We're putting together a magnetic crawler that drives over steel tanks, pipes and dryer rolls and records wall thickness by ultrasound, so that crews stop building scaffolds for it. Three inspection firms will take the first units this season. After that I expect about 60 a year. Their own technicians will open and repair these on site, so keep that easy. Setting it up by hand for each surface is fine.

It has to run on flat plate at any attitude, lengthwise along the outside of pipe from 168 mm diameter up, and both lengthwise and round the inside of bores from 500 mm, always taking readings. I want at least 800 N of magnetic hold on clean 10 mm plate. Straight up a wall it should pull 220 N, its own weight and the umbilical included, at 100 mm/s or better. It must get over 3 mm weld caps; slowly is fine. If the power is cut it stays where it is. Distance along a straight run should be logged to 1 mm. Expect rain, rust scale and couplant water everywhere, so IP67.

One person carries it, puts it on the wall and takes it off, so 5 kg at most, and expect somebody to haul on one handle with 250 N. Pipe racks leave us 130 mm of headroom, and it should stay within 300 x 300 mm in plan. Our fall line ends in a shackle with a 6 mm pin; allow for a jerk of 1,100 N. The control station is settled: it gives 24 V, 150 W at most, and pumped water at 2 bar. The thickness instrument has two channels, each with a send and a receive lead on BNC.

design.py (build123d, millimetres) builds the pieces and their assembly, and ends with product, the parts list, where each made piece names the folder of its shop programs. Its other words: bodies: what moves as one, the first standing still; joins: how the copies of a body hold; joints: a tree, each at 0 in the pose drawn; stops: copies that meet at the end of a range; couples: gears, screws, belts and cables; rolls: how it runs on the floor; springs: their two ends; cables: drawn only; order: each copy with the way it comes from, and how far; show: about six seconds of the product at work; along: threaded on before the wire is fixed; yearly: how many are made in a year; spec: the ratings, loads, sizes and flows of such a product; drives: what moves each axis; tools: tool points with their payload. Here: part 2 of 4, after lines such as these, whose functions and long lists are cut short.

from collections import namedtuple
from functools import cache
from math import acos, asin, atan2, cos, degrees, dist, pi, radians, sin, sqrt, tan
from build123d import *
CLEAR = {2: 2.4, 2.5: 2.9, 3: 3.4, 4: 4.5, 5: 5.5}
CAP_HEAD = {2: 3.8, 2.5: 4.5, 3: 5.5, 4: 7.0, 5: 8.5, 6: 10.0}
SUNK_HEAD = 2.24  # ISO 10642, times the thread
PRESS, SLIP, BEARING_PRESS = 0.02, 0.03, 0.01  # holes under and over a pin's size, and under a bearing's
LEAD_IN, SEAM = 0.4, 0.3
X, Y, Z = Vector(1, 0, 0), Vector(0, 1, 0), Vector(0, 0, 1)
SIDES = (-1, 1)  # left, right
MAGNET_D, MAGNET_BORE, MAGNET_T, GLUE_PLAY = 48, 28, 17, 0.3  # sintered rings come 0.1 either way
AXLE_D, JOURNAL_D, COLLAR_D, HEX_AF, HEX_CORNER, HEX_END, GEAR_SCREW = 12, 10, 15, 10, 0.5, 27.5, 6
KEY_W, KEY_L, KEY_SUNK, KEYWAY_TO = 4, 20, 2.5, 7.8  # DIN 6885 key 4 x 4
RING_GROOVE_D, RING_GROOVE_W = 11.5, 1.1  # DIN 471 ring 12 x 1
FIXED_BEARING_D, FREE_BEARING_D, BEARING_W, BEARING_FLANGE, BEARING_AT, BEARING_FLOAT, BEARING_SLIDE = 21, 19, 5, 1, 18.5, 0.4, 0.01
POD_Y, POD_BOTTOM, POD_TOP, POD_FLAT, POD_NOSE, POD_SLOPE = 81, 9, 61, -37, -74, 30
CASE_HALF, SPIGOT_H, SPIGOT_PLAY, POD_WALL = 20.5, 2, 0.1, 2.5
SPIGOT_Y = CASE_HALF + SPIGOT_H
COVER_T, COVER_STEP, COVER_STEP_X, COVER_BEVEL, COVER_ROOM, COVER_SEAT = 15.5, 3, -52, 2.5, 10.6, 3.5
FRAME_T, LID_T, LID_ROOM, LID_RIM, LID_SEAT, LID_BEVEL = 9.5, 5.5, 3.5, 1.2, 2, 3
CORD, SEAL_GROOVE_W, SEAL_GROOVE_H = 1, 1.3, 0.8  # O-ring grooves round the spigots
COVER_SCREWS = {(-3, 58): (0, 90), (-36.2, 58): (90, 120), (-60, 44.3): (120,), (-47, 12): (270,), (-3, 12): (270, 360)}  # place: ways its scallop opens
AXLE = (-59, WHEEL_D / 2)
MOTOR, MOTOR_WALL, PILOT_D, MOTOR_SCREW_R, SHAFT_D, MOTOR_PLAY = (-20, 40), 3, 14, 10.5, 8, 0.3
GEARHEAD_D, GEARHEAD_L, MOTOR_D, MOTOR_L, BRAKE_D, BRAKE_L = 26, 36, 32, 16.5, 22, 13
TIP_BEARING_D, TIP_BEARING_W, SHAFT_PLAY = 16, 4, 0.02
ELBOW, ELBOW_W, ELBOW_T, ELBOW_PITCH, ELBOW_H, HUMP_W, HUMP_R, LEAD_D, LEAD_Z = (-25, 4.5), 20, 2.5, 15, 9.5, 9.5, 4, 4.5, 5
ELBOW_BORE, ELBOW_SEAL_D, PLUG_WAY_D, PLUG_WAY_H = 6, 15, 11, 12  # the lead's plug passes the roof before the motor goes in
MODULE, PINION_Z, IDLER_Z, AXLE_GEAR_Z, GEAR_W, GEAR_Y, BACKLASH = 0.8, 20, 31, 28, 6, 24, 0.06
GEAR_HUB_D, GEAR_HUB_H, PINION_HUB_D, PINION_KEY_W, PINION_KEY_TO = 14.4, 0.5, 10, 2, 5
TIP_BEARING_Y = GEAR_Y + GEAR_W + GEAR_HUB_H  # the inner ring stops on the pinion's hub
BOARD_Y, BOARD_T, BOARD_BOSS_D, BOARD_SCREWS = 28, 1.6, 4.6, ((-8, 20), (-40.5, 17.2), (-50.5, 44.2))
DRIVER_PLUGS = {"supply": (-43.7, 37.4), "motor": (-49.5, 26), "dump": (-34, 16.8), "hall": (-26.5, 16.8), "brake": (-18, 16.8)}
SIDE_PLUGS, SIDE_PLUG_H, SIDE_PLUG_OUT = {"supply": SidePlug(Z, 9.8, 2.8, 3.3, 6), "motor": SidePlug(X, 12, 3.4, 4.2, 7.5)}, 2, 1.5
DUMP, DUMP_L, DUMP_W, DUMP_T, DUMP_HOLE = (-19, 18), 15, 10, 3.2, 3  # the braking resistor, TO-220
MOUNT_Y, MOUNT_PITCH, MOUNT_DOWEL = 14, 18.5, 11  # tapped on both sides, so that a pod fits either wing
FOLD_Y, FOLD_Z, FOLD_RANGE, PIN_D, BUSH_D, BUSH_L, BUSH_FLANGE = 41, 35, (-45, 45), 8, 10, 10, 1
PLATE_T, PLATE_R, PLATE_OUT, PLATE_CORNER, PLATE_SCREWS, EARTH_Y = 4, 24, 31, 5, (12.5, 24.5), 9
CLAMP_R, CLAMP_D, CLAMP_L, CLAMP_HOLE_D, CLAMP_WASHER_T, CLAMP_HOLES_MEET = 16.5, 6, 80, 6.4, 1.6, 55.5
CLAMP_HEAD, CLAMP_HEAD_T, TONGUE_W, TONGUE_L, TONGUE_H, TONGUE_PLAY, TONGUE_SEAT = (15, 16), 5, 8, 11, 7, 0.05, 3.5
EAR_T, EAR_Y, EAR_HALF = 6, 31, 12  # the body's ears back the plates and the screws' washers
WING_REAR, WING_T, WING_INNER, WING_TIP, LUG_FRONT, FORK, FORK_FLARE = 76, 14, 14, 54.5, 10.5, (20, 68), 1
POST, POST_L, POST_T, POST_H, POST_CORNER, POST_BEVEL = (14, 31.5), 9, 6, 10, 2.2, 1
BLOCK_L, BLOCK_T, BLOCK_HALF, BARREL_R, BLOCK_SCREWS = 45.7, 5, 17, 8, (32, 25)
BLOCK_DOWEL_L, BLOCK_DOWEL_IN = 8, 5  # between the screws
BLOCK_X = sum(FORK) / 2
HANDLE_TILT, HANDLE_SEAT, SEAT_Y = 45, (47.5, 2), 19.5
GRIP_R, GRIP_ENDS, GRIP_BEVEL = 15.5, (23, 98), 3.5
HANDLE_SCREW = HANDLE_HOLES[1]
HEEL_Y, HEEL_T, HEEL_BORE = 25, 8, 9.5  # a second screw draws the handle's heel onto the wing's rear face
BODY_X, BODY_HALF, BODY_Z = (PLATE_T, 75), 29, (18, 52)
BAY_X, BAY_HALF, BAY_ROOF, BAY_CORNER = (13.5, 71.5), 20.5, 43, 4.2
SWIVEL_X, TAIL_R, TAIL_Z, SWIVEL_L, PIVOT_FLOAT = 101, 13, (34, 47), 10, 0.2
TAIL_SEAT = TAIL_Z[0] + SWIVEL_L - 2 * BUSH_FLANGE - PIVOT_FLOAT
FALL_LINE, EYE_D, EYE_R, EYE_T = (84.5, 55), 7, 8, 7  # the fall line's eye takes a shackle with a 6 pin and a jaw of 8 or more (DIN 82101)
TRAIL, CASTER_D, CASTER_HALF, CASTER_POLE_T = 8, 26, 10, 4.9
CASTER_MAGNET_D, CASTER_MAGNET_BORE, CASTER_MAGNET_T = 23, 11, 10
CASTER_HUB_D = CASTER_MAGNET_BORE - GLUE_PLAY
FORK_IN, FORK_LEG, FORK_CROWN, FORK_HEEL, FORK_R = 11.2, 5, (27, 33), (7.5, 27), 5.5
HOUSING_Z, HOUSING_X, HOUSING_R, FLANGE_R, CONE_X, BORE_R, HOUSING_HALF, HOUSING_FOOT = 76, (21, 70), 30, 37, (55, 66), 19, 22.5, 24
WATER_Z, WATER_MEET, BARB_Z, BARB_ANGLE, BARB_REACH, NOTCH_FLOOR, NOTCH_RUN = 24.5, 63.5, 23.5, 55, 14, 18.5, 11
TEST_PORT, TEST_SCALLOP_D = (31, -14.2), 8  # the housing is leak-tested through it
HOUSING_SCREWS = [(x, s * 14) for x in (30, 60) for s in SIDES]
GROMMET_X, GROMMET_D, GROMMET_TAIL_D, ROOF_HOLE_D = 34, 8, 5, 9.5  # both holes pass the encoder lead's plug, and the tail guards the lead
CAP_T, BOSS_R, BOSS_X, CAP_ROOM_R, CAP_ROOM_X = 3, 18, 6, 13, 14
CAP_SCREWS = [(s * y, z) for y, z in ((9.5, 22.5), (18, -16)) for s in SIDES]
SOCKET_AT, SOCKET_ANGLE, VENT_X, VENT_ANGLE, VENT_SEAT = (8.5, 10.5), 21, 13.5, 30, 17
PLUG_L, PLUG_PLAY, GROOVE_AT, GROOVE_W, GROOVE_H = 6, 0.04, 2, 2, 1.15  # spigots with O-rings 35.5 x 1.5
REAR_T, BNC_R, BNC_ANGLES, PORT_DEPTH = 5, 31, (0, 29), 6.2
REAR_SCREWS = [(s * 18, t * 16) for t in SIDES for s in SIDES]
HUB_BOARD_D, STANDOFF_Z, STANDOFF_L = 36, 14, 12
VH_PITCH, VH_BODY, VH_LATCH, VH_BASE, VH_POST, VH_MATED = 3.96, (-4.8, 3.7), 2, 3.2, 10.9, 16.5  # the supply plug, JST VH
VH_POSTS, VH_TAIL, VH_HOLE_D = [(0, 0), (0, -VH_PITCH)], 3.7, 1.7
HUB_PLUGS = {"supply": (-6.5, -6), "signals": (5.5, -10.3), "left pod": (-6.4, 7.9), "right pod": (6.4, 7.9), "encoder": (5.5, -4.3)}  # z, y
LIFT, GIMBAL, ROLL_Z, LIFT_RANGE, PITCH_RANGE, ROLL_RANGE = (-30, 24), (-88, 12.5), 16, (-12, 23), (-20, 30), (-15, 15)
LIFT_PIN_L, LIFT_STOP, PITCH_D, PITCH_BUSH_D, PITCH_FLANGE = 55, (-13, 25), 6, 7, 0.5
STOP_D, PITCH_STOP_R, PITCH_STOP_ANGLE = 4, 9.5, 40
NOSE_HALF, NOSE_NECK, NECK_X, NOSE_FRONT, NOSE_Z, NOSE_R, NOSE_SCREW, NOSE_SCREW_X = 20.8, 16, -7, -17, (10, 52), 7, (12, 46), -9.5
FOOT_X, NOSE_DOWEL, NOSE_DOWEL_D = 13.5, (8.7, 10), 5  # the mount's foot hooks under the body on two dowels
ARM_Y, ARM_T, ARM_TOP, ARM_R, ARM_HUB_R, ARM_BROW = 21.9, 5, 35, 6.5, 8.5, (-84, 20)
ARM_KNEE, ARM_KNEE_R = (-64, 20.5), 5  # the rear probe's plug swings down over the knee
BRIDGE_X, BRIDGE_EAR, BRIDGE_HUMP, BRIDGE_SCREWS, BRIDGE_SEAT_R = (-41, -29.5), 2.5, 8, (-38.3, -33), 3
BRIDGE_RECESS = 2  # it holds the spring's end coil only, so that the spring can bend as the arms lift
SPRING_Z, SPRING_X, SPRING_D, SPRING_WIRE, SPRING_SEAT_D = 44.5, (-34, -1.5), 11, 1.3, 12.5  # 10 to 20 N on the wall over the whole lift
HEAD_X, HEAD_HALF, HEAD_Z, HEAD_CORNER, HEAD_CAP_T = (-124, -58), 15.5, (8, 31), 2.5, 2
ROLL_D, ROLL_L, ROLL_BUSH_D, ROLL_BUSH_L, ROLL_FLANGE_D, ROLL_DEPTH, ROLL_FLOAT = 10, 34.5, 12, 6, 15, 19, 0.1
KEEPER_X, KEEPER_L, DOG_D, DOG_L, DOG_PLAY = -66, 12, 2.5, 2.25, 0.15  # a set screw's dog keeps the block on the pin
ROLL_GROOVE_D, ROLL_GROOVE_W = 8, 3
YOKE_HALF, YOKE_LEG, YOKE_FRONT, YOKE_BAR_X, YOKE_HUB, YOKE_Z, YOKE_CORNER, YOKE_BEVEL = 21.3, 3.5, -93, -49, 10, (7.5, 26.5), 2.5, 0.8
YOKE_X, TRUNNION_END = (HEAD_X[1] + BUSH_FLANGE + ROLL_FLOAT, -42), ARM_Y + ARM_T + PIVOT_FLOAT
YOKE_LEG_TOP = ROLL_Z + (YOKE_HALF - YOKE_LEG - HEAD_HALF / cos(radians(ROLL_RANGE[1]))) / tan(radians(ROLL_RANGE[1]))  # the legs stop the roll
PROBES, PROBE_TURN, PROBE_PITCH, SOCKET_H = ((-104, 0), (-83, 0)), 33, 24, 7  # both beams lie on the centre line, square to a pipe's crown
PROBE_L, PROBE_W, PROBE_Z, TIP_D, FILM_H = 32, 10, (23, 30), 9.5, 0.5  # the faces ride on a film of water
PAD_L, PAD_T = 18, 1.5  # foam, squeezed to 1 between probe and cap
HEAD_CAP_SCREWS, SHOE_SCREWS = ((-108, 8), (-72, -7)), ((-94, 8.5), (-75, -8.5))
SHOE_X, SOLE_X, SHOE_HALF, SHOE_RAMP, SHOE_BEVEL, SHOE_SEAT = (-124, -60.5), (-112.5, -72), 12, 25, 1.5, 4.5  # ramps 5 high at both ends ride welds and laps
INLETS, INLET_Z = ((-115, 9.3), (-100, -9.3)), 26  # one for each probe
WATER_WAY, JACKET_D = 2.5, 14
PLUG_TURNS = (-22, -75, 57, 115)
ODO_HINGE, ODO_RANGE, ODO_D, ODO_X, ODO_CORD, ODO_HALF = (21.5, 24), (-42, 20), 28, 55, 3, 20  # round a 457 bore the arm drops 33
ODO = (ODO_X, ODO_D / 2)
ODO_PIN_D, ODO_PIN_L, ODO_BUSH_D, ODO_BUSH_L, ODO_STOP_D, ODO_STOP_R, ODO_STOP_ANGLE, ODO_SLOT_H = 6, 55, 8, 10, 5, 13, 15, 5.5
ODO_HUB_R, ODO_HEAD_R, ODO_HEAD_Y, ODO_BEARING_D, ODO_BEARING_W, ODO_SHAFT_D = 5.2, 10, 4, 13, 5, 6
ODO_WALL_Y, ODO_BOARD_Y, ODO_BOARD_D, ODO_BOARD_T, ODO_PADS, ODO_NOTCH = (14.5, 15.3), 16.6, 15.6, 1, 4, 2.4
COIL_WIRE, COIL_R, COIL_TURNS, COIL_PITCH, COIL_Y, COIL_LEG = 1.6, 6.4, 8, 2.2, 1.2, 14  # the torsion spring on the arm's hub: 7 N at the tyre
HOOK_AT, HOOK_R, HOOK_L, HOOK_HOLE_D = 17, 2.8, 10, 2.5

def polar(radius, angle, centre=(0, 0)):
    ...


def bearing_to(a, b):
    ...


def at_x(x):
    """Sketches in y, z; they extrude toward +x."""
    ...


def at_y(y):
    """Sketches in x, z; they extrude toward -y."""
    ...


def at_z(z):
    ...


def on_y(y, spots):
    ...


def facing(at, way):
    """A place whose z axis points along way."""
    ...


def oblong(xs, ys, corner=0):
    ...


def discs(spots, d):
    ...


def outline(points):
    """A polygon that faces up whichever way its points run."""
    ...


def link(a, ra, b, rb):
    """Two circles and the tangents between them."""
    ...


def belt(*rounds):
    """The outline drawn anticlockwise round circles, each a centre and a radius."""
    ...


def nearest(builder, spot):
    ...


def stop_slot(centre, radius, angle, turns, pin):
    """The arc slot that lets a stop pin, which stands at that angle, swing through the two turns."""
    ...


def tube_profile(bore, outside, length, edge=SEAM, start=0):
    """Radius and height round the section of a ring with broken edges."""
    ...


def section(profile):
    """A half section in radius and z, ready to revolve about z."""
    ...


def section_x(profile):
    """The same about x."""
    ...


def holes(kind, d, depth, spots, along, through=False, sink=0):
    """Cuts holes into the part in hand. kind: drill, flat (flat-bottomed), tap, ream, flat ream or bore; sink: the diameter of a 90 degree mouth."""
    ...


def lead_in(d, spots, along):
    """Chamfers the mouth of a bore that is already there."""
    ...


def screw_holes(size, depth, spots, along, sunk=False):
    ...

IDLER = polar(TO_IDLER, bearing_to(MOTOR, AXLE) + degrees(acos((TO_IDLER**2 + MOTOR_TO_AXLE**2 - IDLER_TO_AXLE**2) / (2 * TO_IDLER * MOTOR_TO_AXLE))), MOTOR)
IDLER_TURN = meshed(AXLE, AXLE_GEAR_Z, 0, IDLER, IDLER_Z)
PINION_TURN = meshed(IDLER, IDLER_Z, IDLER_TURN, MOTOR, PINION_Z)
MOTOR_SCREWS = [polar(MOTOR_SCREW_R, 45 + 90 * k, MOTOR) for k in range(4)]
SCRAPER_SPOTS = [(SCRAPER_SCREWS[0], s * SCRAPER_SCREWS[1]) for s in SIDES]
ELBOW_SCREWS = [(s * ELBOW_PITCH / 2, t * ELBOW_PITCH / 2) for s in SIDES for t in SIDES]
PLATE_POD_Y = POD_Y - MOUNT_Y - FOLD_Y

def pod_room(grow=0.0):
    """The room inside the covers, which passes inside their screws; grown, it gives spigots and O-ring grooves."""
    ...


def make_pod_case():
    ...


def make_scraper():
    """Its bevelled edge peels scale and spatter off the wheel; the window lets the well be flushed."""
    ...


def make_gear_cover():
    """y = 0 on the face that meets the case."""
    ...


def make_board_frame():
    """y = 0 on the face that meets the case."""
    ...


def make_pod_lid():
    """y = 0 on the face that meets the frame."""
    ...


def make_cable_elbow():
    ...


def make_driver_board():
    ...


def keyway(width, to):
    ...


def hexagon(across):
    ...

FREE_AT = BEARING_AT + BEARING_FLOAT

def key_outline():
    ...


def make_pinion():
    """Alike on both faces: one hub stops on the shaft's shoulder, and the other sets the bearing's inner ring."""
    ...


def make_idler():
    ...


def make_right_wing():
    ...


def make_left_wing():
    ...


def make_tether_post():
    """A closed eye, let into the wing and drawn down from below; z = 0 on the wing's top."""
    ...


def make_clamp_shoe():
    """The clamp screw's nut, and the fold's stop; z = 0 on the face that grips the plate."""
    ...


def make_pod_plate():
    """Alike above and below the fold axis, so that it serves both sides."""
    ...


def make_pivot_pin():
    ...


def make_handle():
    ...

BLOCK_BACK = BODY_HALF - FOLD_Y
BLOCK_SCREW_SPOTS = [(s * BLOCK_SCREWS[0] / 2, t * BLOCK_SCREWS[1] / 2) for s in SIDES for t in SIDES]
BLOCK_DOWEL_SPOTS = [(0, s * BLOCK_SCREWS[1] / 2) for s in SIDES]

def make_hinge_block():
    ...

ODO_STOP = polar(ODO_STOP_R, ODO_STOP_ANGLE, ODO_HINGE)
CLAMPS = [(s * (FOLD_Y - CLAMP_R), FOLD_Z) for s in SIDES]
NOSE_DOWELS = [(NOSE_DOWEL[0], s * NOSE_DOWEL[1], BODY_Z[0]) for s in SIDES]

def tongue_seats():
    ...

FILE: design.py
def make_body():
    (front, rear), (bottom, top) = BODY_X, BODY_Z
    wall = BODY_HALF - BAY_HALF
    with BuildPart() as p:
        with BuildSketch(at_z(bottom)) as plan:
            add(oblong(BODY_X, (-BODY_HALF, BODY_HALF), 2))
            add(link((BODY_X[1] - TAIL_R, 0), TAIL_R, (SWIVEL_X, 0), TAIL_R))
            fillet([v for v in plan.vertices() if abs(v.X - BODY_X[1]) < 0.01 and abs(abs(v.Y) - TAIL_R) < 0.01], 5.2)
        extrude(amount=top - bottom)
        for ears in ((front, front + EAR_T), (rear - EAR_T, rear)):
            extrude(at_z(FOLD_Z) * oblong(ears, (-EAR_Y, EAR_Y)), EAR_HALF, both=True)
        for z in ((bottom, TAIL_Z[0]), (TAIL_Z[1], top)):
            extrude(at_y(0) * oblong((BODY_X[1], SWIVEL_X + 2 * TAIL_R), z), BODY_HALF, both=True, mode=Mode.SUBTRACT)
        extrude(at_z(bottom) * oblong(BAY_X, (-BAY_HALF, BAY_HALF), BAY_CORNER), BAY_ROOF - bottom, mode=Mode.SUBTRACT)
        with BuildSketch(at_z(TAIL_Z[1])) as web:
            add(oblong((BAY_X[1], BODY_X[1]), (-TAIL_R, TAIL_R)))
            add(oblong((BODY_X[1], FALL_LINE[0]), (-EYE_T / 2, EYE_T / 2)))
            fillet([nearest(web, (BODY_X[1], s * EYE_T / 2)) for s in SIDES], 5.2)
        extrude(amount=top - TAIL_Z[1])
        with BuildSketch(at_y(0)):
            add(discs([FALL_LINE], 2 * EYE_R))
            add(oblong((FALL_LINE[0] - EYE_R, FALL_LINE[0] + EYE_R), (TAIL_Z[1], FALL_LINE[1])))
        extrude(amount=EYE_T / 2, both=True)
        holes("drill", EYE_D, EYE_T, on_y(-EYE_T / 2, [FALL_LINE]), Y, True, EYE_D + 1)
        lead_in(EYE_D, on_y(EYE_T / 2, [FALL_LINE]), -Y)
        holes("flat", 16.5, TAIL_Z[1] - TAIL_SEAT, [(SWIVEL_X, 0, TAIL_Z[1])], -Z)
        holes("ream", BUSH_D, TAIL_SEAT - TAIL_Z[0], [(SWIVEL_X, 0, TAIL_Z[0])], Z, True, BUSH_D + 2 * LEAD_IN)
        lead_in(BUSH_D, [(SWIVEL_X, 0, TAIL_SEAT)], -Z)
        for seat in tongue_seats():
            extrude(at_x(front) * seat, TONGUE_SEAT, mode=Mode.SUBTRACT)
        for start, way in ((front + TONGUE_SEAT, X), (rear, -X)):
            holes("drill", CLAMP_HOLE_D, abs(CLAMP_HOLES_MEET - start), [(start, y, z) for y, z in CLAMPS], way, True)
        holes("ream", NOSE_DOWEL_D - PRESS, 9, NOSE_DOWELS, Z)
        screw_holes(4, top - BAY_ROOF, [(x, y, BAY_ROOF) for x, y in HOUSING_SCREWS], Z, sunk=True)
        holes("drill", ROOF_HOLE_D, top - BAY_ROOF, [(GROMMET_X, 0, BAY_ROOF)], Z, True, ROOF_HOLE_D + 2)
        for s in SIDES:
            for x, z in BLOCK_SCREW_SPOTS:
                holes("tap", 4, wall if z < 0 else 8.2, [(BLOCK_X + x, s * BODY_HALF, FOLD_Z + z)], -s * Y, through=z < 0)
            holes("ream", 4 - PRESS, BLOCK_DOWEL_IN, [(BLOCK_X + x, s * BODY_HALF, FOLD_Z + z) for x, z in BLOCK_DOWEL_SPOTS], -s * Y)
            holes("tap", 4, 8.5, [(BODY_X[0], s * NOSE_SCREW[0], NOSE_SCREW[1])], X)
        holes("ream", ODO_STOP_D - PRESS, wall, on_y(BODY_HALF, [ODO_STOP]), -Y, True)
        holes("ream", ODO_PIN_D - PRESS, 2 * BODY_HALF, on_y(-BODY_HALF, [ODO_HINGE]), Y, True)
    return p.part


CASTER = (-TRAIL, CASTER_D / 2)
CASTER_DISC_PROFILE = tube_profile(CASTER_HUB_D + 0.04, CASTER_D, CASTER_POLE_T)
CASTER_HUB_PROFILE = tube_profile(8, CASTER_HUB_D, 2 * CASTER_HALF)
CASTER_GUARD_PROFILE = tube_profile(CASTER_MAGNET_D + GLUE_PLAY, CASTER_D - 1, CASTER_MAGNET_T, 0.2)


def make_caster_fork():
    """x = 0 on the swivel axis."""
    under, top = FORK_CROWN
    half, front = FORK_IN + FORK_LEG, CASTER[0] - FORK_R
    tangent = bearing_to(CASTER, FORK_HEEL) - degrees(acos(FORK_R / dist(CASTER, FORK_HEEL)))
    with BuildPart() as p:
        with BuildSketch(at_y(0)):
            add(outline([CASTER, (front, CASTER[1]), (front, top), (FORK_HEEL[0], top), FORK_HEEL, polar(FORK_R, tangent, CASTER)]))
            add(discs([CASTER], 2 * FORK_R))
        extrude(amount=half, both=True)
        chamfer_from = CASTER[0] + FORK_R
        for s in SIDES:
            extrude(outline([(chamfer_from, s * half), (chamfer_from + half, s * half), (chamfer_from + half, 0)]), top, mode=Mode.SUBTRACT)
        extrude(oblong((-CASTER_D, CASTER_D), (-FORK_IN, FORK_IN)), under, mode=Mode.SUBTRACT)
        holes("tap", 6, top - under, [(0, 0, top)], -Z, True)
        holes("ream", 6, FORK_LEG, on_y(-half, [CASTER]), Y, True)
        holes("tap", 5, FORK_LEG, on_y(half, [CASTER]), -Y, True)
    return p.part


def make_caster_disc():
    with BuildPart() as p:
        revolve(section(CASTER_DISC_PROFILE), Axis.Z)
    return p.part


def make_caster_hub():
    with BuildPart() as p:
        revolve(section(CASTER_HUB_PROFILE), Axis.Z)
    return p.part


def make_caster_guard():
    with BuildPart() as p:
        revolve(section(CASTER_GUARD_PROFILE), Axis.Z)
    return p.part


# ---------------------------------------------------------------- round housing, about x
FRONT, BACK = HOUSING_X
PLUG_R = BORE_R - PLUG_PLAY
HOUSING_PROFILE = [
    (BORE_R + 0.8, FRONT), (HOUSING_R - SEAM, FRONT), (HOUSING_R, FRONT + SEAM), (HOUSING_R, CONE_X[0]), (FLANGE_R, CONE_X[1]), (FLANGE_R, BACK),
    (BORE_R + 0.8, BACK), (BORE_R, BACK - 0.8), (BORE_R, FRONT + 0.8)]
CAP_PROFILE = [
    (0, BOSS_X), (BOSS_R, BOSS_X), (BOSS_R, FRONT - CAP_T), (HOUSING_R - 0.8, FRONT - CAP_T), (HOUSING_R, FRONT - CAP_T + 0.8), (HOUSING_R, FRONT),
    (PLUG_R, FRONT), (PLUG_R, FRONT + PLUG_L - LEAD_IN), (PLUG_R - LEAD_IN, FRONT + PLUG_L), (CAP_ROOM_R, FRONT + PLUG_L), (CAP_ROOM_R, CAP_ROOM_X), (0, CAP_ROOM_X)]
REAR_PROFILE = [
    (0, BACK - PLUG_L), (PLUG_R - LEAD_IN, BACK - PLUG_L), (PLUG_R, BACK - PLUG_L + LEAD_IN), (PLUG_R, BACK), (FLANGE_R, BACK),
    (FLANGE_R, BACK + REAR_T - 0.5), (FLANGE_R - 0.5, BACK + REAR_T), (0, BACK + REAR_T)]
CAP_GROOVE, REAR_GROOVE = FRONT + GROOVE_AT, BACK - GROOVE_AT - GROOVE_W
HUB_X = BACK - PLUG_L - STANDOFF_L
BARB_WAY = Vector(*polar(1, 180 + BARB_ANGLE), 0)
BARB_AT = Vector(WATER_MEET, 0, BARB_Z) + BARB_WAY * BARB_REACH
SOCKET_WAYS = [Vector(*polar(1, 180 - s * SOCKET_ANGLE), 0) for s in SIDES]
SOCKETS = [Vector(SOCKET_AT[0], s * SOCKET_AT[1], 0) for s in SIDES]
VENT_WAY = Vector(0, *polar(1, 90 + VENT_ANGLE))
VENT_AT = X * VENT_X + VENT_WAY * VENT_SEAT
BNCS = [(s * y, z) for s in SIDES for y, z in (polar(BNC_R, a) for a in BNC_ANGLES)]
BNC_WAYS = [Vector(0, y, z).normalized() for y, z in BNCS]
BNC_LOCKS = [X * (BACK + REAR_T / 2) + way * FLANGE_R for way in BNC_WAYS]  # set screws keep the adapters from turning with their bayonets


def flats(half):
    """What stays of a round section between its side flats and over its foot."""
    return at_x(0) * oblong((-half, half), (-HOUSING_FOOT, 2 * FLANGE_R))


def groove(x):
    return oblong((x, x + GROOVE_W), (BORE_R - GROOVE_H, BORE_R))


def water_notch():
    apex = polar(5.8, BARB_ANGLE + 90, (BARB_AT.X, BARB_AT.Y))
    with BuildSketch() as s:
        add(outline([apex, polar(45, 180 + NOTCH_RUN, apex), (apex[0], -2 * HOUSING_R), polar(35, BARB_ANGLE - 90, apex)]))
        fillet(s.vertices().sort_by(Axis.Y)[-1], 3.2)
        add(discs([TEST_PORT], TEST_SCALLOP_D))
    return s.sketch


def make_housing():
    with BuildPart() as p:
        revolve(section_x(HOUSING_PROFILE), Axis.X)
        extrude(flats(HOUSING_HALF), BACK, mode=Mode.INTERSECT)
        extrude(at_z(NOTCH_FLOOR) * water_notch(), FLANGE_R, mode=Mode.SUBTRACT)
        holes("tap", 2.5, 6, [(FRONT, y, z) for y, z in CAP_SCREWS], X)
        holes("tap", 3, 6, [(BACK, y, z) for y, z in REAR_SCREWS], -X)
        holes("tap", 4, 6.1, [(x, y, -HOUSING_FOOT) for x, y in HOUSING_SCREWS], Z)
        holes("drill", GROMMET_D, HOUSING_FOOT - BORE_R + 1, [(GROMMET_X, 0, -HOUSING_FOOT)], Z, True, GROMMET_D + 1)
        holes("tap", 3, 8.2, [(*TEST_PORT, NOTCH_FLOOR)], -Z, True)
        holes("tap", 5, PORT_DEPTH, [(BACK, 0, WATER_Z)], -X)
        holes("tap", 5, PORT_DEPTH, [BARB_AT], -BARB_WAY)
        holes("drill", 3.5, BARB_REACH, [BARB_AT], -BARB_WAY)
    return p.part


def make_front_cap():
    with BuildPart() as p:
        revolve(section_x(CAP_PROFILE), Axis.X)
        revolve(groove(CAP_GROOVE), Axis.X, mode=Mode.SUBTRACT)
        extrude(flats(HOUSING_HALF), BACK, mode=Mode.INTERSECT)
        for at, way in zip(SOCKETS, SOCKET_WAYS):
            extrude(Plane(at, z_dir=way) * discs([(0, 0)], 2 * BOSS_R + 4), 8, mode=Mode.SUBTRACT)
            holes("tap", 8, 7.5, [at], -way, True)
        holes("flat", 8.5, 1.5, [VENT_AT + VENT_WAY * 1.5], -VENT_WAY)
        holes("tap", 5, PORT_DEPTH, [VENT_AT], -VENT_WAY)
        screw_holes(2.5, CAP_T, [(FRONT - CAP_T, y, z) for y, z in CAP_SCREWS], X)
    return p.part


def make_connector_plate():
    face = BACK + REAR_T
    with BuildPart() as p:
        revolve(section_x(REAR_PROFILE), Axis.X)
        revolve(groove(REAR_GROOVE), Axis.X, mode=Mode.SUBTRACT)
        extrude(flats(2 * FLANGE_R), face, mode=Mode.INTERSECT)
        holes("tap", 16, REAR_T + PLUG_L, [(face, 0, 0)], -X, True)
        holes("tap", 6, REAR_T, [(face, y, z) for y, z in BNCS], -X, True)
        for at, way in zip(BNC_LOCKS, BNC_WAYS):
            holes("tap", 3, 3.6, [at], -way, True)
        holes("drill", 9, REAR_T, [(face, 0, WATER_Z)], -X, True)
        screw_holes(3, REAR_T, [(face, y, z) for y, z in REAR_SCREWS], -X)
        holes("tap", 2.5, 6, [(BACK - PLUG_L, 0, s * STANDOFF_Z) for s in SIDES], X)
    return p.part


def make_hub_board():
    with BuildPart() as p:
        extrude(discs([(0, 0)], HUB_BOARD_D) - discs([(s * STANDOFF_Z, 0) for s in SIDES], 2.7) - oblong((-5, 5), (-HUB_BOARD_D, 4 - HUB_BOARD_D / 2), 1), BOARD_T)
        extrude(Pos(*HUB_PLUGS["supply"]) * discs(VH_POSTS, VH_HOLE_D), BOARD_T, mode=Mode.SUBTRACT)
    return p.part


# ---------------------------------------------------------------- probe suspension and head
PITCH_STOP = polar(PITCH_STOP_R, PITCH_STOP_ANGLE, GIMBAL)
PROBE_SOCKETS = [polar(s * PROBE_PITCH / 2, PROBE_TURN, spot) for s in SIDES for spot in PROBES]
INLET_WAYS = [Y * (y / abs(y)) for _, y in INLETS]
INLET_SEATS = [Vector(x, 0, INLET_Z) + way * HEAD_HALF for (x, _), way in zip(INLETS, INLET_WAYS)]
SHOE_TOP = HEAD_Z[0]


def lift_slot():
    return stop_slot(LIFT, dist(LIFT, LIFT_STOP), bearing_to(LIFT, LIFT_STOP), [-turn for turn in LIFT_RANGE], PIN_D)


def make_probe_mount():
    rear, (x, z), (bottom, top) = BODY_X[0], LIFT, NOSE_Z
    with BuildPart() as p:
        with BuildSketch(at_y(0)) as side:
            add(belt((LIFT, NOSE_R), ((NOSE_FRONT, bottom + NOSE_R), NOSE_R), ((NOSE_FRONT, z), NOSE_R)))
            add(oblong((NOSE_FRONT, rear), NOSE_Z))
            add(oblong((rear, FOOT_X), (bottom, BODY_Z[0])))
            fillet(nearest(side, (NOSE_FRONT, z + NOSE_R)), 7.5)  # the end mill's corner
        extrude(amount=NOSE_HALF, both=True)
        extrude(at_y(0) * lift_slot(), NOSE_HALF, both=True, mode=Mode.SUBTRACT)
        holes("ream", PIN_D - PRESS, 2 * NOSE_HALF, on_y(NOSE_HALF, [LIFT]), -Y, True, PIN_D + 2 * LEAD_IN)
        for s in SIDES:
            extrude(oblong((NECK_X, 2 * FOOT_X), (s * NOSE_NECK, s * 2 * NOSE_HALF)), top, mode=Mode.SUBTRACT)
            holes("flat", 7.6, NOSE_SCREW_X - NOSE_FRONT, [(NOSE_FRONT, s * NOSE_SCREW[0], NOSE_SCREW[1])], X)
            screw_holes(4, rear - NOSE_SCREW_X, [(NOSE_SCREW_X, s * NOSE_SCREW[0], NOSE_SCREW[1])], X)
        holes("ream", NOSE_DOWEL_D + SLIP, BODY_Z[0] - bottom, [(x, y, bottom) for x, y, _ in NOSE_DOWELS], Z, True)
        holes("flat", SPRING_SEAT_D, SPRING_X[1] - NOSE_FRONT, [(NOSE_FRONT, 0, SPRING_Z)], X)
    return p.part


def make_probe_arm():
    """Alike on both faces, so that it serves both sides. Its belly is drawn up to let the folded pods by."""
    with BuildPart() as p:
        with BuildSketch(at_y(0)):
            add(belt((GIMBAL, ARM_R), (ARM_KNEE, ARM_KNEE_R), (ARM_BROW, ARM_R)))
            add(belt((ARM_KNEE, ARM_KNEE_R), (LIFT, ARM_HUB_R), (LIFT_STOP, ARM_R), *(((x, ARM_TOP - BRIDGE_SEAT_R), BRIDGE_SEAT_R) for x in BRIDGE_X[::-1])))
            add(stop_slot(GIMBAL, PITCH_STOP_R, PITCH_STOP_ANGLE, [-turn for turn in PITCH_RANGE], STOP_D), mode=Mode.SUBTRACT)
        extrude(amount=ARM_T / 2, both=True)
        for d, spot in ((BUSH_D, LIFT), (PITCH_BUSH_D, GIMBAL), (PIN_D + SLIP, LIFT_STOP)):
            holes("ream", d, ARM_T, on_y(-ARM_T / 2, [spot]), Y, True)
        holes("tap", 2.5, 4.2, [(x, 0, ARM_TOP) for x in BRIDGE_SCREWS], -Z)
    return p.part


BRIDGE_SPOTS = [(x, s * (ARM_Y + ARM_T / 2)) for s in SIDES for x in BRIDGE_SCREWS]


def make_arm_bridge():
    half, mouth = ARM_Y + ARM_T, SPRING_X[0] + BRIDGE_RECESS
    with BuildPart() as p:
        extrude(at_z(ARM_TOP) * oblong(BRIDGE_X, (-half, half), 1.5), BRIDGE_EAR)
        extrude(at_z(ARM_TOP) * oblong((BRIDGE_X[0], mouth), (-BRIDGE_HUMP, BRIDGE_HUMP)), NOSE_Z[1] - ARM_TOP)
        holes("flat", SPRING_SEAT_D, BRIDGE_RECESS, [(mouth, 0, SPRING_Z)], -X)
        screw_holes(2.5, BRIDGE_EAR, [(x, y, ARM_TOP + BRIDGE_EAR) for x, y in BRIDGE_SPOTS], -Z)
    return p.part


def yoke_plan(front):
    with BuildSketch() as plan:
        add(oblong((front, YOKE_BAR_X), (-YOKE_HALF, YOKE_HALF)))
        fillet(plan.vertices().group_by(Axis.X)[-1], 4)
        add(oblong((front, YOKE_X[1]), (-YOKE_HUB, YOKE_HUB)))
        fillet([nearest(plan, (YOKE_BAR_X, s * YOKE_HUB)) for s in SIDES], 5.2)
    return plan.sketch


def trunnion_outline():
    return discs([GIMBAL], PITCH_D - SLIP)


def make_gimbal_yoke():
    (front, rear), (bottom, top) = YOKE_X, YOKE_Z
    inner = YOKE_HALF - YOKE_LEG
    with BuildPart() as p:
        extrude(at_z(bottom) * yoke_plan(front), top - bottom)
        chamfer(p.edges().group_by(Axis.Z)[-1], YOKE_BEVEL)
        extrude(at_z(bottom) * yoke_plan(YOKE_FRONT), YOKE_LEG_TOP - bottom)
        extrude(at_y(0) * trunnion_outline(), TRUNNION_END, both=True)
        chamfer([edge for end in (0, -1) for edge in p.edges().group_by(Axis.Y)[end]], SEAM)
        extrude(oblong((2 * YOKE_FRONT, front), (-inner, inner), YOKE_CORNER), top, mode=Mode.SUBTRACT)
        holes("ream", ROLL_D - PRESS, rear - front, [(rear, 0, ROLL_Z)], -X, True, ROLL_D + 2 * LEAD_IN)
        for s in SIDES:
            holes("tap", 3, TRUNNION_END - inner, on_y(s * TRUNNION_END, [GIMBAL]), -s * Y, True)
            holes("ream", STOP_D - PRESS, YOKE_LEG, on_y(s * YOKE_HALF, [PITCH_STOP]), -s * Y, True)
    return p.part


ROLL_PIN_PROFILE = tube_profile(0, ROLL_D, ROLL_L, LEAD_IN)
ROLL_GROOVE = KEEPER_X - DOG_D / 2 - DOG_PLAY - (YOKE_X[1] - ROLL_L)


def make_roll_pin():
    """z = 0 at the end that lies in the block."""
    with BuildPart() as p:
        revolve(section(ROLL_PIN_PROFILE), Axis.Z)
        revolve(Plane.XZ * oblong((ROLL_GROOVE_D / 2, ROLL_D), (ROLL_GROOVE, ROLL_GROOVE + ROLL_GROOVE_W)), Axis.Z, mode=Mode.SUBTRACT)
    return p.part


def head_outline():
    return oblong(HEAD_X, (-HEAD_HALF, HEAD_HALF), HEAD_CORNER)


def probe_outline(centre=(0, 0), turn=0, play=0.0):
    a, b = (polar(s * (PROBE_L - PROBE_W) / 2, turn, centre) for s in SIDES)
    return link(a, PROBE_W / 2 + play, b, PROBE_W / 2 + play)


def probe_pockets():
    return [probe_outline(spot, PROBE_TURN, 0.1) for spot in PROBES]


def make_probe_block():
    bottom, top = HEAD_Z
    with BuildPart() as p:
        extrude(at_z(bottom) * head_outline(), top - bottom)
        for pocket in probe_pockets():
            extrude(at_z(PROBE_Z[0]) * pocket, top - PROBE_Z[0], mode=Mode.SUBTRACT)
        chamfer([edge for wire in p.faces().sort_by(Axis.Z)[-1].inner_wires() for edge in wire.edges()], LEAD_IN)
        holes("drill", TIP_D + 0.2, PROBE_Z[0] - bottom, [(x, y, bottom) for x, y in PROBES], Z, True)
        holes("tap", 2.5, 5, [(x, y, top) for x, y in HEAD_CAP_SCREWS], -Z)
        holes("tap", 2.5, 7.3, [(x, y, bottom) for x, y in SHOE_SCREWS], Z)
        holes("bore", ROLL_BUSH_D, ROLL_DEPTH, [(HEAD_X[1], 0, ROLL_Z)], -X, sink=ROLL_BUSH_D + 2 * LEAD_IN)
        holes("tap", 4, top - ROLL_Z - ROLL_D / 2, [(KEEPER_X, 0, top)], -Z, True)
        holes("drill", WATER_WAY, INLET_Z - bottom + 0.5, [(x, y, bottom) for x, y in INLETS], Z)
        for seat, way in zip(INLET_SEATS, INLET_WAYS):
            holes("tap", 3, 5.8, [seat], -way)
    return p.part


def make_probe_cap():
    with BuildPart() as p:
        extrude(head_outline() - discs(PROBE_SOCKETS, 7.5) - discs(HEAD_CAP_SCREWS, CLEAR[2.5]) - discs([(KEEPER_X, 0)], CLEAR[4]), HEAD_CAP_T)
    return p.part


def make_probe_pad():
    with BuildPart() as p:
        extrude(oblong((-PAD_L / 2, PAD_L / 2), (-PROBE_W / 2, PROBE_W / 2), 1), PAD_T)
    return p.part


def water_ways():
    return [link(inlet, WATER_WAY / 2 + 0.1, probe, WATER_WAY / 2 + 0.1) for inlet, probe in zip(INLETS, PROBES)]


def make_water_shoe():
    """A wear shoe, short and narrow so that it keeps close to a curved wall. Water runs down round each probe's tip and fills the film under its face."""
    ramps = [(end, abs(end - sole) * tan(radians(SHOE_RAMP))) for end, sole in zip(SHOE_X, SOLE_X)]
    with BuildPart() as p:
        extrude(at_y(0) * outline([ramps[0], *((x, 0) for x in SOLE_X), ramps[1], *((x, SHOE_TOP) for x in SHOE_X[::-1])]), SHOE_HALF, both=True)
        flanks = [(s * y, z) for s in SIDES for y, z in ((SHOE_HALF - SHOE_BEVEL, 0), (SHOE_HALF, SHOE_BEVEL), (SHOE_HALF, SHOE_TOP))[::s]]
        extrude(at_x(0) * outline(flanks), SHOE_X[0], mode=Mode.INTERSECT)
        for way in water_ways():
            extrude(at_z(SHOE_TOP) * way, -WATER_WAY, mode=Mode.SUBTRACT)
        holes("drill", JACKET_D, SHOE_TOP, [(x, y, 0) for x, y in PROBES], Z, True, JACKET_D + 2 * SEAM)
        holes("flat", 5, SHOE_SEAT, [(x, y, 0) for x, y in SHOE_SCREWS], Z)
        screw_holes(2.5, SHOE_TOP - SHOE_SEAT, [(x, y, SHOE_SEAT) for x, y in SHOE_SCREWS], Z)
    return p.part


def make_probe_spring():
    with BuildPart() as p:
        extrude(discs([(0, 0)], SPRING_D) - discs([(0, 0)], SPRING_D - 2 * SPRING_WIRE), SPRING_X[1] - SPRING_X[0])
    return p.part


# ---------------------------------------------------------------- encoder
ODO_SHAFT_END = ODO_HEAD_Y + 2 * ODO_BEARING_W
ODO_RIM_R, ODO_GROOVE_R = ODO_D / 2 - 0.7, ODO_D / 2 - ODO_CORD + 0.5  # the groove stretches the tyre by 4.5 %
ODO_WHEEL_PROFILE = [
    (0, -3), (ODO_RIM_R - SEAM, -3), (ODO_RIM_R, SEAM - 3), (ODO_RIM_R, 3 - SEAM), (ODO_RIM_R - SEAM, 3), (4, 3), (4, ODO_HEAD_Y),
    (ODO_SHAFT_D / 2, ODO_HEAD_Y), (ODO_SHAFT_D / 2, ODO_SHAFT_END - 0.2), (ODO_SHAFT_D / 2 - 0.2, ODO_SHAFT_END), (0, ODO_SHAFT_END)]


ODO_WAY, ODO_FIN = bearing_to(ODO_HINGE, ODO), polar(ODO_STOP_R, ODO_STOP_ANGLE - ODO_RANGE[0], ODO_HINGE)
HOOK_HOLE = polar(HOOK_AT, ODO_WAY, ODO_HINGE)

# The spring about its own axis, with z toward the left: the upright leg bears on the bay's front wall, the hook on the bottom of its hole in the arm
LEG_TIP = (BAY_X[0] + COIL_WIRE / 2 - ODO_HINGE[0], COIL_LEG)
HOOK = polar((HOOK_HOLE_D - COIL_WIRE) / 2, ODO_WAY - 90, polar(HOOK_AT, ODO_WAY))
LEG_WAY, HOOK_WAY = (bearing_to((0, 0), end) + s * degrees(asin(COIL_R / dist((0, 0), end))) for end, s in zip((LEG_TIP, HOOK), SIDES))
COIL_WRAP = 360 * COIL_TURNS + HOOK_WAY - LEG_WAY + 180
COIL_L = COIL_PITCH * COIL_WRAP / 360


def cable_notch():
    return link(ODO, 1.7, polar(2 * ODO_HEAD_R, 90, ODO), 1.7)


def encoder_slot():
    return stop_slot(ODO_HINGE, ODO_STOP_R, ODO_STOP_ANGLE, [-turn for turn in ODO_RANGE], ODO_STOP_D)


def encoder_arm_outline(more=0.0):
    return belt((ODO_HINGE, ODO_HUB_R + more), (ODO, ODO_HEAD_R + more), (ODO_FIN, ODO_HUB_R + more))


def make_encoder_arm():
    with BuildPart() as p:
        extrude(at_y(ODO_HALF) * encoder_arm_outline(), ODO_HALF - ODO_HEAD_Y)
        extrude(at_y(ODO_HEAD_Y) * discs([ODO_HINGE], 2 * ODO_HUB_R), ODO_HEAD_Y + ODO_HALF)
        extrude(at_y(ODO_HALF) * encoder_slot(), ODO_SLOT_H, mode=Mode.SUBTRACT)
        extrude(at_y(ODO_HALF) * cable_notch(), ODO_NOTCH, mode=Mode.SUBTRACT)
        holes("bore", ODO_BEARING_D + SLIP, 2 * ODO_BEARING_W, on_y(ODO_HEAD_Y, [ODO]), Y, sink=ODO_BEARING_D + 2 * LEAD_IN)
        holes("flat", 10, ODO_WALL_Y[0] - ODO_SHAFT_END, on_y(ODO_SHAFT_END, [ODO]), Y)
        holes("flat", ODO_BOARD_D + 0.4, ODO_HALF - ODO_BOARD_Y, on_y(ODO_HALF, [ODO]), -Y)
        holes("flat", 14, ODO_BOARD_Y - ODO_WALL_Y[1], on_y(ODO_BOARD_Y, [ODO]), -Y)
        holes("ream", ODO_BUSH_D, 2 * ODO_HALF, on_y(ODO_HALF, [ODO_HINGE]), -Y, True)
        holes("drill", HOOK_HOLE_D, ODO_HALF - ODO_HEAD_Y, on_y(ODO_HALF, [HOOK_HOLE]), -Y, True)
    return p.part


def make_encoder_wheel():
    with BuildPart() as p:
        revolve(section(ODO_WHEEL_PROFILE), Axis.Z)
        revolve(Plane.XZ * oblong((ODO_GROOVE_R, ODO_D), (-ODO_CORD / 2, ODO_CORD / 2)), Axis.Z, mode=Mode.SUBTRACT)
        holes("flat", 4.05, 2, [(0, 0, ODO_SHAFT_END)], -Z)
    return p.part


def make_encoder_board():
    with BuildPart() as p:
        extrude(discs([(0, 0)], ODO_BOARD_D), ODO_BOARD_T)
    return p.part


def make_encoder_spring():
    knee = Vector(polar(-HOOK_R, HOOK_WAY, HOOK))
    with BuildPart() as p:
        with BuildLine() as leg:
            Line((*LEG_TIP, COIL_L), (*polar(COIL_R, LEG_WAY + 90), COIL_L))
        with BuildLine() as hook:
            run = Line(polar(COIL_R, HOOK_WAY - 90), knee)
            TangentArc(knee, (*HOOK, -HOOK_R), tangent=run % 1)
            Line((*HOOK, -HOOK_R), (*HOOK, -HOOK_R - HOOK_L))
        extrude(at_z(-COIL_WIRE / 2 - 0.05) * (discs([(0, 0)], 2 * COIL_R + COIL_WIRE + 0.1) - discs([(0, 0)], 2 * COIL_R - COIL_WIRE - 0.1)), COIL_L + COIL_WIRE + 0.1)  # the coils
        for path in (leg.wire(), hook.wire()):
            sweep(Plane(path @ 0, z_dir=path % 0) * discs([(0, 0)], COIL_WIRE), path)
    return p.part


# ---------------------------------------------------------------- bought parts, about z
def stepped(*steps, bore=0, socket=None):
    """A round part from (diameter, from, to) steps; socket: a key's size and the top face."""
    with BuildPart() as p:
        for d, a, b in steps:
            extrude(at_z(a) * discs([(0, 0)], d), b - a)
        if bore:
            extrude(discs([(0, 0)], bore), 100, both=True, mode=Mode.SUBTRACT)
        if socket:
            extrude(at_z(socket[1]) * outline(hexagon(socket[0])), -socket[0] * 0.55, mode=Mode.SUBTRACT)
    return p.part


def revolved(profile, socket=None):
    with BuildPart() as p:
        revolve(section(profile), Axis.Z)
        if socket:
            extrude(at_z(socket[1]) * outline(hexagon(socket[0])), -socket[0] * 0.5, mode=Mode.SUBTRACT)
    return p.part


def cap_screw(d, length):
    return stepped((d, -length, 0), (CAP_HEAD[d], 0, d), socket=(0.8 * d, d))


def sunk_screw(d, length):
    return revolved([(0, -length), (d / 2, -length), (d / 2, (1 - SUNK_HEAD) * d / 2), (SUNK_HEAD * d / 2, 0), (0, 0)], (0.6 * d, 0))


def button_screw(d, length):
    r, h = 0.95 * d, 0.55 * d
    return revolved([(0, -length), (d / 2, -length), (d / 2, 0), (r, 0), (r, 0.15 * h), (0.9 * r, 0.4 * h), (0.4 * r, h), (0, h)], (0.6 * d, h))


def shoulder_screw(d, length, thread, run, head, height):
    """z = 0 at the shoulder."""
    return stepped((thread, -run, 0), (d - 0.03, 0, length), (head, length, length + height), socket=(d / 2, length + height))


def dowel(d, length):
    return revolved(tube_profile(0, d, length, d / 10))


def ring(bore, outside, length):
    return stepped((outside, 0, length), bore=bore)


def bush(bore, outside, length, flange_d, flange):
    """z = 0 under the flange; the sleeve points to -z."""
    return stepped((outside, flange - length, 0), (flange_d, 0, flange), bore=bore)


def flanged_ring(bore, outside):
    """The outer ring of a wheel bearing."""
    return stepped((outside, 0, BEARING_W), (outside + 2 * BEARING_FLANGE, BEARING_W - BEARING_FLANGE, BEARING_W), bore=bore)


def o_ring(bore, cord):
    with BuildPart() as p:
        Torus((bore + cord) / 2, cord / 2)
    return p.part


def make_cover_seal():
    path = pod_room(SEAL_GROOVE_W / 2 - SPIGOT_PLAY).face().outer_wire()
    with BuildPart() as p:
        with BuildSketch(Plane(path @ 0, z_dir=path % 0)):
            Circle(CORD / 2)
        sweep(path=path)
    return p.part


def make_gearmotor():
    """Planetary head, flat motor and brake; z = 0 on the mounting face."""
    with BuildPart() as p:
        motor_end = -GEARHEAD_L - MOTOR_L
        add(stepped((BRAKE_D, motor_end - BRAKE_L, motor_end), (MOTOR_D, motor_end, -GEARHEAD_L), (GEARHEAD_D, -GEARHEAD_L, 0), (PILOT_D - 0.03, 0, 2)))
        extrude(at_z(-10) * discs([(0, 0)], SHAFT_D + 2.06), 12, mode=Mode.SUBTRACT)
        extrude(discs([(x - MOTOR[0], z - MOTOR[1]) for x, z in MOTOR_SCREWS], 2.5), -6, mode=Mode.SUBTRACT)
    return p.part


def make_gearmotor_shaft():
    start = GEAR_Y - SPIGOT_Y + MOTOR_WALL
    with BuildPart() as p:
        add(stepped((SHAFT_D + 2, -10, start - GEAR_HUB_H), (SHAFT_D - SHAFT_PLAY, start - GEAR_HUB_H, start + TIP_BEARING_Y + TIP_BEARING_W - GEAR_Y)))
        chamfer(p.edges().sort_by(Axis.Z)[-1], LEAD_IN)
        extrude(at_z(start) * keyway(PINION_KEY_W, PINION_KEY_TO - 0.2), GEAR_W)
    return p.part


def make_dump_resistor():
    """The origin lies in its screw hole."""
    with BuildPart() as p:
        extrude(oblong((DUMP_HOLE - DUMP_L, DUMP_HOLE), (-DUMP_W / 2, DUMP_W / 2)) - discs([(0, 0)], 3.2), DUMP_T)
    return p.part


def side_plug(kind, grip=PRESS):
    """z = 0 on the board, and the mouth toward +x."""
    end, half = kind.mouth + SIDE_PLUG_OUT, kind.width / 2 - 0.8 + grip
    with BuildPart() as p:
        extrude(at_z(0.2) * oblong((end - kind.length, end), (-half, half)), SIDE_PLUG_H - 0.4)
    return p.part


def side_header(kind):
    with BuildPart() as p:
        extrude(oblong((-kind.back, kind.mouth), (-kind.width / 2, kind.width / 2)), SIDE_PLUG_H)
        add(side_plug(kind, grip=0), mode=Mode.SUBTRACT)
    return p.part


def make_supply_header():
    """The origin lies on the board, under the first post."""
    with BuildPart() as p:
        extrude(oblong(VH_BODY, (-1.5 * VH_PITCH, VH_PITCH / 2)), VH_BASE)
        extrude(at_z(-VH_TAIL) * discs(VH_POSTS, 1.2), VH_TAIL + VH_POST)
    return p.part


def make_supply_plug():
    with BuildPart() as p:
        extrude(at_z(VH_BASE) * oblong((VH_BODY[0], VH_BODY[1] + VH_LATCH), (-1.5 * VH_PITCH, VH_PITCH / 2)), VH_MATED - VH_BASE)
        add(make_supply_header(), mode=Mode.SUBTRACT)
    return p.part


def make_key():
    with BuildPart() as p:
        extrude(at_x(AXLE_D / 2 - KEY_SUNK) * key_outline(), KEY_W)
    return p.part


def make_retaining_ring():
    with BuildPart() as p:
        extrude(discs([(-0.4, 0)], 15) - discs([(0, 0)], RING_GROOVE_D) - oblong((0, COLLAR_D), (-0.6, 0.6)), 1)
    return p.part


def make_cable_tie():
    band = lambda more: link((0, 0), 4.6 + more, (0, -TIE_DROP), HOSE_D / 2 + more)
    with BuildPart() as p:
        extrude(band(0.7) + oblong((-1.6, 1.6), (-TIE_DROP - HOSE_D / 2 - 2.6, -TIE_DROP)) - band(0), 2)
    return p.part


def make_probe():
    with BuildPart() as p:
        extrude(at_z(FILM_H) * discs([(0, 0)], TIP_D), PROBE_Z[0] - FILM_H)
        extrude(at_z(PROBE_Z[0]) * probe_outline(), PROBE_Z[1] - PROBE_Z[0])
        extrude(at_z(PROBE_Z[1]) * discs([(s * PROBE_PITCH / 2, 0) for s in SIDES], MICRODOT), SOCKET_H)
    return p.part


def make_probe_plug():
    """A right-angle Microdot plug; z = 0 at the tip of its socket."""
    with BuildPart() as p:
        add(stepped((6.5, -3.5, 1.5), (4.5, 1.5, 4)))
        extrude(at_z(3) * oblong((-2.8, 2.8), (-2.8, 2.8), 0.8), 5.6)
        extrude(at_x(0) * discs([(0, 5.8)], 5), 12)
        extrude(discs([(0, 0)], MICRODOT), -3.5, mode=Mode.SUBTRACT)
    return p.part


def fitting(thread, run, across, height, *steps, bore=0):
    """A fitting with a hexagon; z = 0 on its seat."""
    with BuildPart() as p:
        add(stepped((thread, -run, 0)))
        extrude(outline(hexagon(across)), height)
        for d, a, b in steps:
            extrude(at_z(a) * discs([(0, 0)], d), b - a)
        if bore:
            extrude(discs([(0, 0)], bore), 100, both=True, mode=Mode.SUBTRACT)
    return p.part


def cupped(part, d, depth, z=0):
    """The part with a socket that runs from z toward +z."""
    with BuildPart() as p:
        add(part)
        extrude(at_z(z) * discs([(0, 0)], d), depth, mode=Mode.SUBTRACT)
    return p.part


def make_plug_nut():
    """The fluted nut of an M8 plug; z = 0 on its socket's seat."""
    with BuildPart() as p:
        revolve(section(tube_profile(0, 10.4, 5.5, 0.5, start=13)), Axis.Z)
        extrude(discs([polar(5.3, 20 * k) for k in range(18)], 0.8), 20, mode=Mode.SUBTRACT)
        extrude(discs([(0, 0)], 8), 17, mode=Mode.SUBTRACT)
    return p.part


def make_water_nipple():
    return revolved([(1.35, -5), (2.5, -5), (2.5, 0), (4.25, 0), (4.25, 14.5), (3.5, 15.5), (3.5, 16.5), (2.6, 18), (2.6, 20), (3.5, 22), (3.5, 23), (1.35, 23)])


def make_tube_y():
    with BuildPart() as p:
        Sphere(3.4)
        for d, mode in ((5.6, Mode.ADD), (2.4, Mode.SUBTRACT)):
            for way in TEE_WAYS:
                extrude(Plane((0, 0, 0), z_dir=way) * discs([(0, 0)], d), TEE_LEG, mode=mode)
    return p.part


MICRODOT = 4.8  # 10-32 UNF
HOSE_D, BRANCH_D, COAX_D, CORES_D, TIE_AT, TIE_DROP = 5, 4, 1.8, 1.3, 19, 7.2
TEE, TEE_LEG = Vector(-118, -22, 39), 5
TEE_WAYS = [Vector(v).normalized() for v in ((0.5, 0.4, 0.75), (0.35, -0.45, -0.8), (-0.75, 0.6, -0.25))]

if __name__ == "__main__":
    pods = [Pos(0, s * POD_Y, 0) for s in SIDES]
    folds = [Pos(0, s * FOLD_Y, FOLD_Z) for s in SIDES]
    wings = [fold * Rot(90 - 90 * s, 0, 0) for fold, s in zip(folds, SIDES)]
    blocks = [Pos(BLOCK_X, s * FOLD_Y, FOLD_Z) * Rot(0, 0, 90 - 90 * s) for s in SIDES]
    grip_y, grip_z = polar(SEAT_Y, HANDLE_TILT, HANDLE_SEAT)
    handles = [fold * Pos(0, s * grip_y, grip_z) * Rot(90 - s * (90 - HANDLE_TILT), 0, 0) for fold, s in zip(folds, SIDES)]
    across = lambda spot, y=0: Location(at_y(y)) * Pos(*spot)  # z points to -y
    axles = [pod * across(AXLE) for pod in pods]
    motors = [pod * across(MOTOR, MOTOR_WALL - SPIGOT_Y) for pod in pods]
    idlers = [pod * across(IDLER, -GEAR_Y) for pod in pods]
    elbows = [pod * Pos(*ELBOW, POD_TOP) for pod in pods]
    earths = [fold * facing((PLATE_T, s * EARTH_Y, MOUNT_PITCH), X) for fold, s in zip(folds, SIDES)]
    ends = (Rot(0, 0, 0), Rot(180, 0, 0))
    housing, swivel = Pos(0, 0, HOUSING_Z), Pos(SWIVEL_X, 0, 0)
    caster, odo = swivel * across(CASTER), across(ODO) * ends[1]
    sockets = [housing * facing(at, way) for at, way in zip(SOCKETS, SOCKET_WAYS)]
    bncs = [housing * facing((BACK + REAR_T, y, z), X) for y, z in BNCS]
    posts = [fold * Pos(POST[0], s * POST[1], WING_T / 2) for fold, s in zip(folds, SIDES)]
    tips = [pod * across(MOTOR, -TIP_BEARING_Y) for pod in pods]
    outward = lambda spot, y, way=1: [facing(on_y(s * y, [spot])[0], way * s * Y) for s in SIDES]
    probe_plugs = [Pos(x, y, PROBE_Z[1] + SOCKET_H) * Rot(0, 0, turn) for (x, y), turn in zip(PROBE_SOCKETS, PLUG_TURNS)]

    def copies(part, places):
        return [place * part for place in places]

    def each(bases, places):
        return [base * place for base in bases for place in places]

    probes = [Pos(*spot) * Rot(0, 0, PROBE_TURN) for spot in PROBES]
    clamps = [Location(at_x(0)) * Pos(*spot) for spot in CLAMPS]
    fixed, free = each(axles, [Pos(0, 0, BEARING_AT)]), each(axles, [ends[1] * Pos(0, 0, FREE_AT)])
    on_drivers = {name: each(pods, [Location(Plane(*on_y(BOARD_Y + BOARD_T, [DRIVER_PLUGS[name]]), x_dir=kind.way, z_dir=Y))]) for name, kind in SIDE_PLUGS.items()}
    hub = housing * Location(Plane((HUB_X, 0, 0), x_dir=Z, z_dir=-X))
    dumps = [pod * Pos(*on_y(SPIGOT_Y, [DUMP])[0]) * Rot(-90, 0, 0) for pod in pods]
    assembly = Compound(children=[
        Location() * make_body(),  # Body-1
        *copies(make_hinge_block(), blocks),  # Hinge block
        *copies(cap_screw(4, 12), each(blocks, [facing(at, Y) for at in on_y(BLOCK_BACK + BLOCK_T, BLOCK_SCREW_SPOTS)])),  # Block screw
        *copies(dowel(4, BLOCK_DOWEL_L), each(blocks, [facing(at, Y) for at in on_y(BLOCK_BACK - BLOCK_DOWEL_IN, BLOCK_DOWEL_SPOTS)])),  # Block dowel
        *copies(bush(PIN_D, BUSH_D, BUSH_L, 15, BUSH_FLANGE), each(blocks, [facing((s * BLOCK_L / 2, 0, 0), s * X) for s in SIDES])),  # Fold bush
        *copies(make_clamp_shoe(), clamps),  # Clamp shoe
        *copies(ring(6.4, 12, CLAMP_WASHER_T), each(clamps, [Pos(0, 0, BODY_X[1])])),  # Clamp washer
        *copies(cap_screw(CLAMP_D, CLAMP_L), each(clamps, [Pos(0, 0, BODY_X[1] + CLAMP_WASHER_T)])),  # Clamp screw
        folds[0] * make_left_wing(),  # Left wing-1
        folds[1] * make_right_wing(),  # Right wing-1
        *copies(make_pivot_pin(), each(folds, [facing((PLATE_T, 0, 0), X)])),  # Pivot pin
        *copies(ring(4.3, 9, 0.8), each(folds, [facing((WING_REAR, 0, 0), X)])),  # Pin washer
        *copies(cap_screw(4, 8), each(folds, [facing((WING_REAR + 0.8, 0, 0), X)])),  # Pin rear screw
        *copies(make_pod_plate(), wings),  # Pod plate
        *copies(sunk_screw(4, 10), each(wings, [facing((0, 0, 0), -X)])),  # Pin front screw
        *copies(sunk_screw(5, 14), each(wings, [facing((0, y, 0), -X) for y in PLATE_SCREWS])),  # Plate screw
        *copies(cap_screw(4, 10), each(wings, [facing((PLATE_T, PLATE_POD_Y, s * MOUNT_PITCH), X) for s in SIDES])),  # Pod screw
        *copies(dowel(4, 10), [fold * facing((-6, s * PLATE_POD_Y, -MOUNT_DOWEL), X) for fold, s in zip(folds, SIDES)]),  # Pod dowel
        *copies(ring(3.2, 7, 0.5), earths),  # Earth washer
        *copies(cap_screw(3, 4), each(earths, [Pos(0, 0, 0.5)])),  # Earth screw
        *copies(make_handle(), handles),  # Handle
        *copies(sunk_screw(4, 12), each(handles, [facing((HANDLE_SCREW, -GRIP_R, 0), Y)])),  # Handle screw
        *copies(cap_screw(5, 16), each(handles, [facing((WING_REAR + HEEL_T, -HEEL_Y, 0), X)])),  # Heel screw
        *copies(make_tether_post(), posts),  # Tether post
        *copies(sunk_screw(4, 12), each(posts, [facing((0, 0, -WING_T), -Z)])),  # Post screw
        *copies(make_pod_case(), pods),  # Pod case
        *copies(make_gear_cover(), each(pods, [Pos(0, -CASE_HALF, 0)])),  # Gear cover
        *copies(make_board_frame(), each(pods, [Pos(0, CASE_HALF, 0)])),  # Board frame
        *copies(make_pod_lid(), each(pods, [Pos(0, CASE_HALF + FRAME_T, 0)])),  # Pod lid
        *copies(make_cover_seal(), each(pods, [Location(at_y(y + SEAL_GROOVE_H / 2)) for y in (-CASE_HALF, CASE_HALF - SEAL_GROOVE_H, CASE_HALF + FRAME_T)])),  # Cover seal
        *copies(make_scraper(), each(pods, [Pos(0, 0, POD_BOTTOM)])),  # Scraper
        *copies(sunk_screw(2.5, 8), each(pods, [facing((x, y, POD_BOTTOM), -Z) for x, y in SCRAPER_SPOTS])),  # Scraper screw
        *copies(cap_screw(2.5, 8), each(pods, [facing(at, -Y) for at in on_y(-CASE_HALF - COVER_SEAT, COVER_SCREWS)])),  # Cover screw
        *copies(cap_screw(2.5, 16), each(pods, [facing(at, Y) for at in on_y(CASE_HALF + FRAME_T + LID_SEAT, COVER_SCREWS)])),  # Lid screw
        *copies(make_cable_elbow(), elbows),  # Cable elbow
        *copies(o_ring(ELBOW_SEAL_D - 3, 1.5), each(elbows, [Pos(0, 0, GROOVE_H / 2)])),  # Elbow seal
        *copies(ring(LEAD_D, ELBOW_BORE + 0.3, 6), each(elbows, [facing((-ELBOW_W / 2, 0, LEAD_Z), X)])),  # Lead gland
        *copies(ring(CORES_D, ELBOW_BORE, LEAD_Z - 0.5), each(elbows, [Pos(0, 0, 1.5)])),  # Elbow potting
        *copies(cap_screw(2.5, 6), each(elbows, [Pos(x, y, ELBOW_T) for x, y in ELBOW_SCREWS])),  # Elbow screw
        *copies(make_driver_board(), each(pods, [Pos(0, BOARD_Y, 0) * Rot(-90, 0, 0)])),  # Driver board
        *copies(side_header(SIDE_PLUGS["supply"]), on_drivers["supply"]),  # Bus header
        *copies(side_plug(SIDE_PLUGS["supply"]), on_drivers["supply"]),  # Bus plug
        *copies(side_header(SIDE_PLUGS["motor"]), on_drivers["motor"]),  # Phase header
        *copies(side_plug(SIDE_PLUGS["motor"]), on_drivers["motor"]),  # Phase plug
        *copies(cap_screw(2, 6), each(pods, [facing(at, Y) for at in on_y(BOARD_Y + BOARD_T, BOARD_SCREWS)])),  # Board screw
        *copies(make_dump_resistor(), dumps),  # Dump resistor
        *copies(button_screw(3, 8), each(dumps, [Pos(0, 0, DUMP_T)])),  # Dump screw
        *copies(make_gearmotor(), motors),  # Gearmotor
        *copies(make_gearmotor_shaft(), each(motors, [Rot(0, 0, PINION_TURN)])),  # Gearmotor shaft
        *copies(sunk_screw(2.5, 8), each(pods, [facing(at, -Y) for at in on_y(-SPIGOT_Y, MOTOR_SCREWS)])),  # Motor screw
        *copies(make_pinion(), each(pods, [across(MOTOR, -GEAR_Y) * Rot(0, 0, PINION_TURN)])),  # Pinion
        *copies(ring(10.26, TIP_BEARING_D, TIP_BEARING_W), tips),  # Pinion bearing outer
        *copies(ring(SHAFT_D, 10.2, TIP_BEARING_W), tips),  # Pinion bearing inner
        *copies(make_idler(), each(idlers, [Rot(0, 0, IDLER_TURN)])),  # Idler
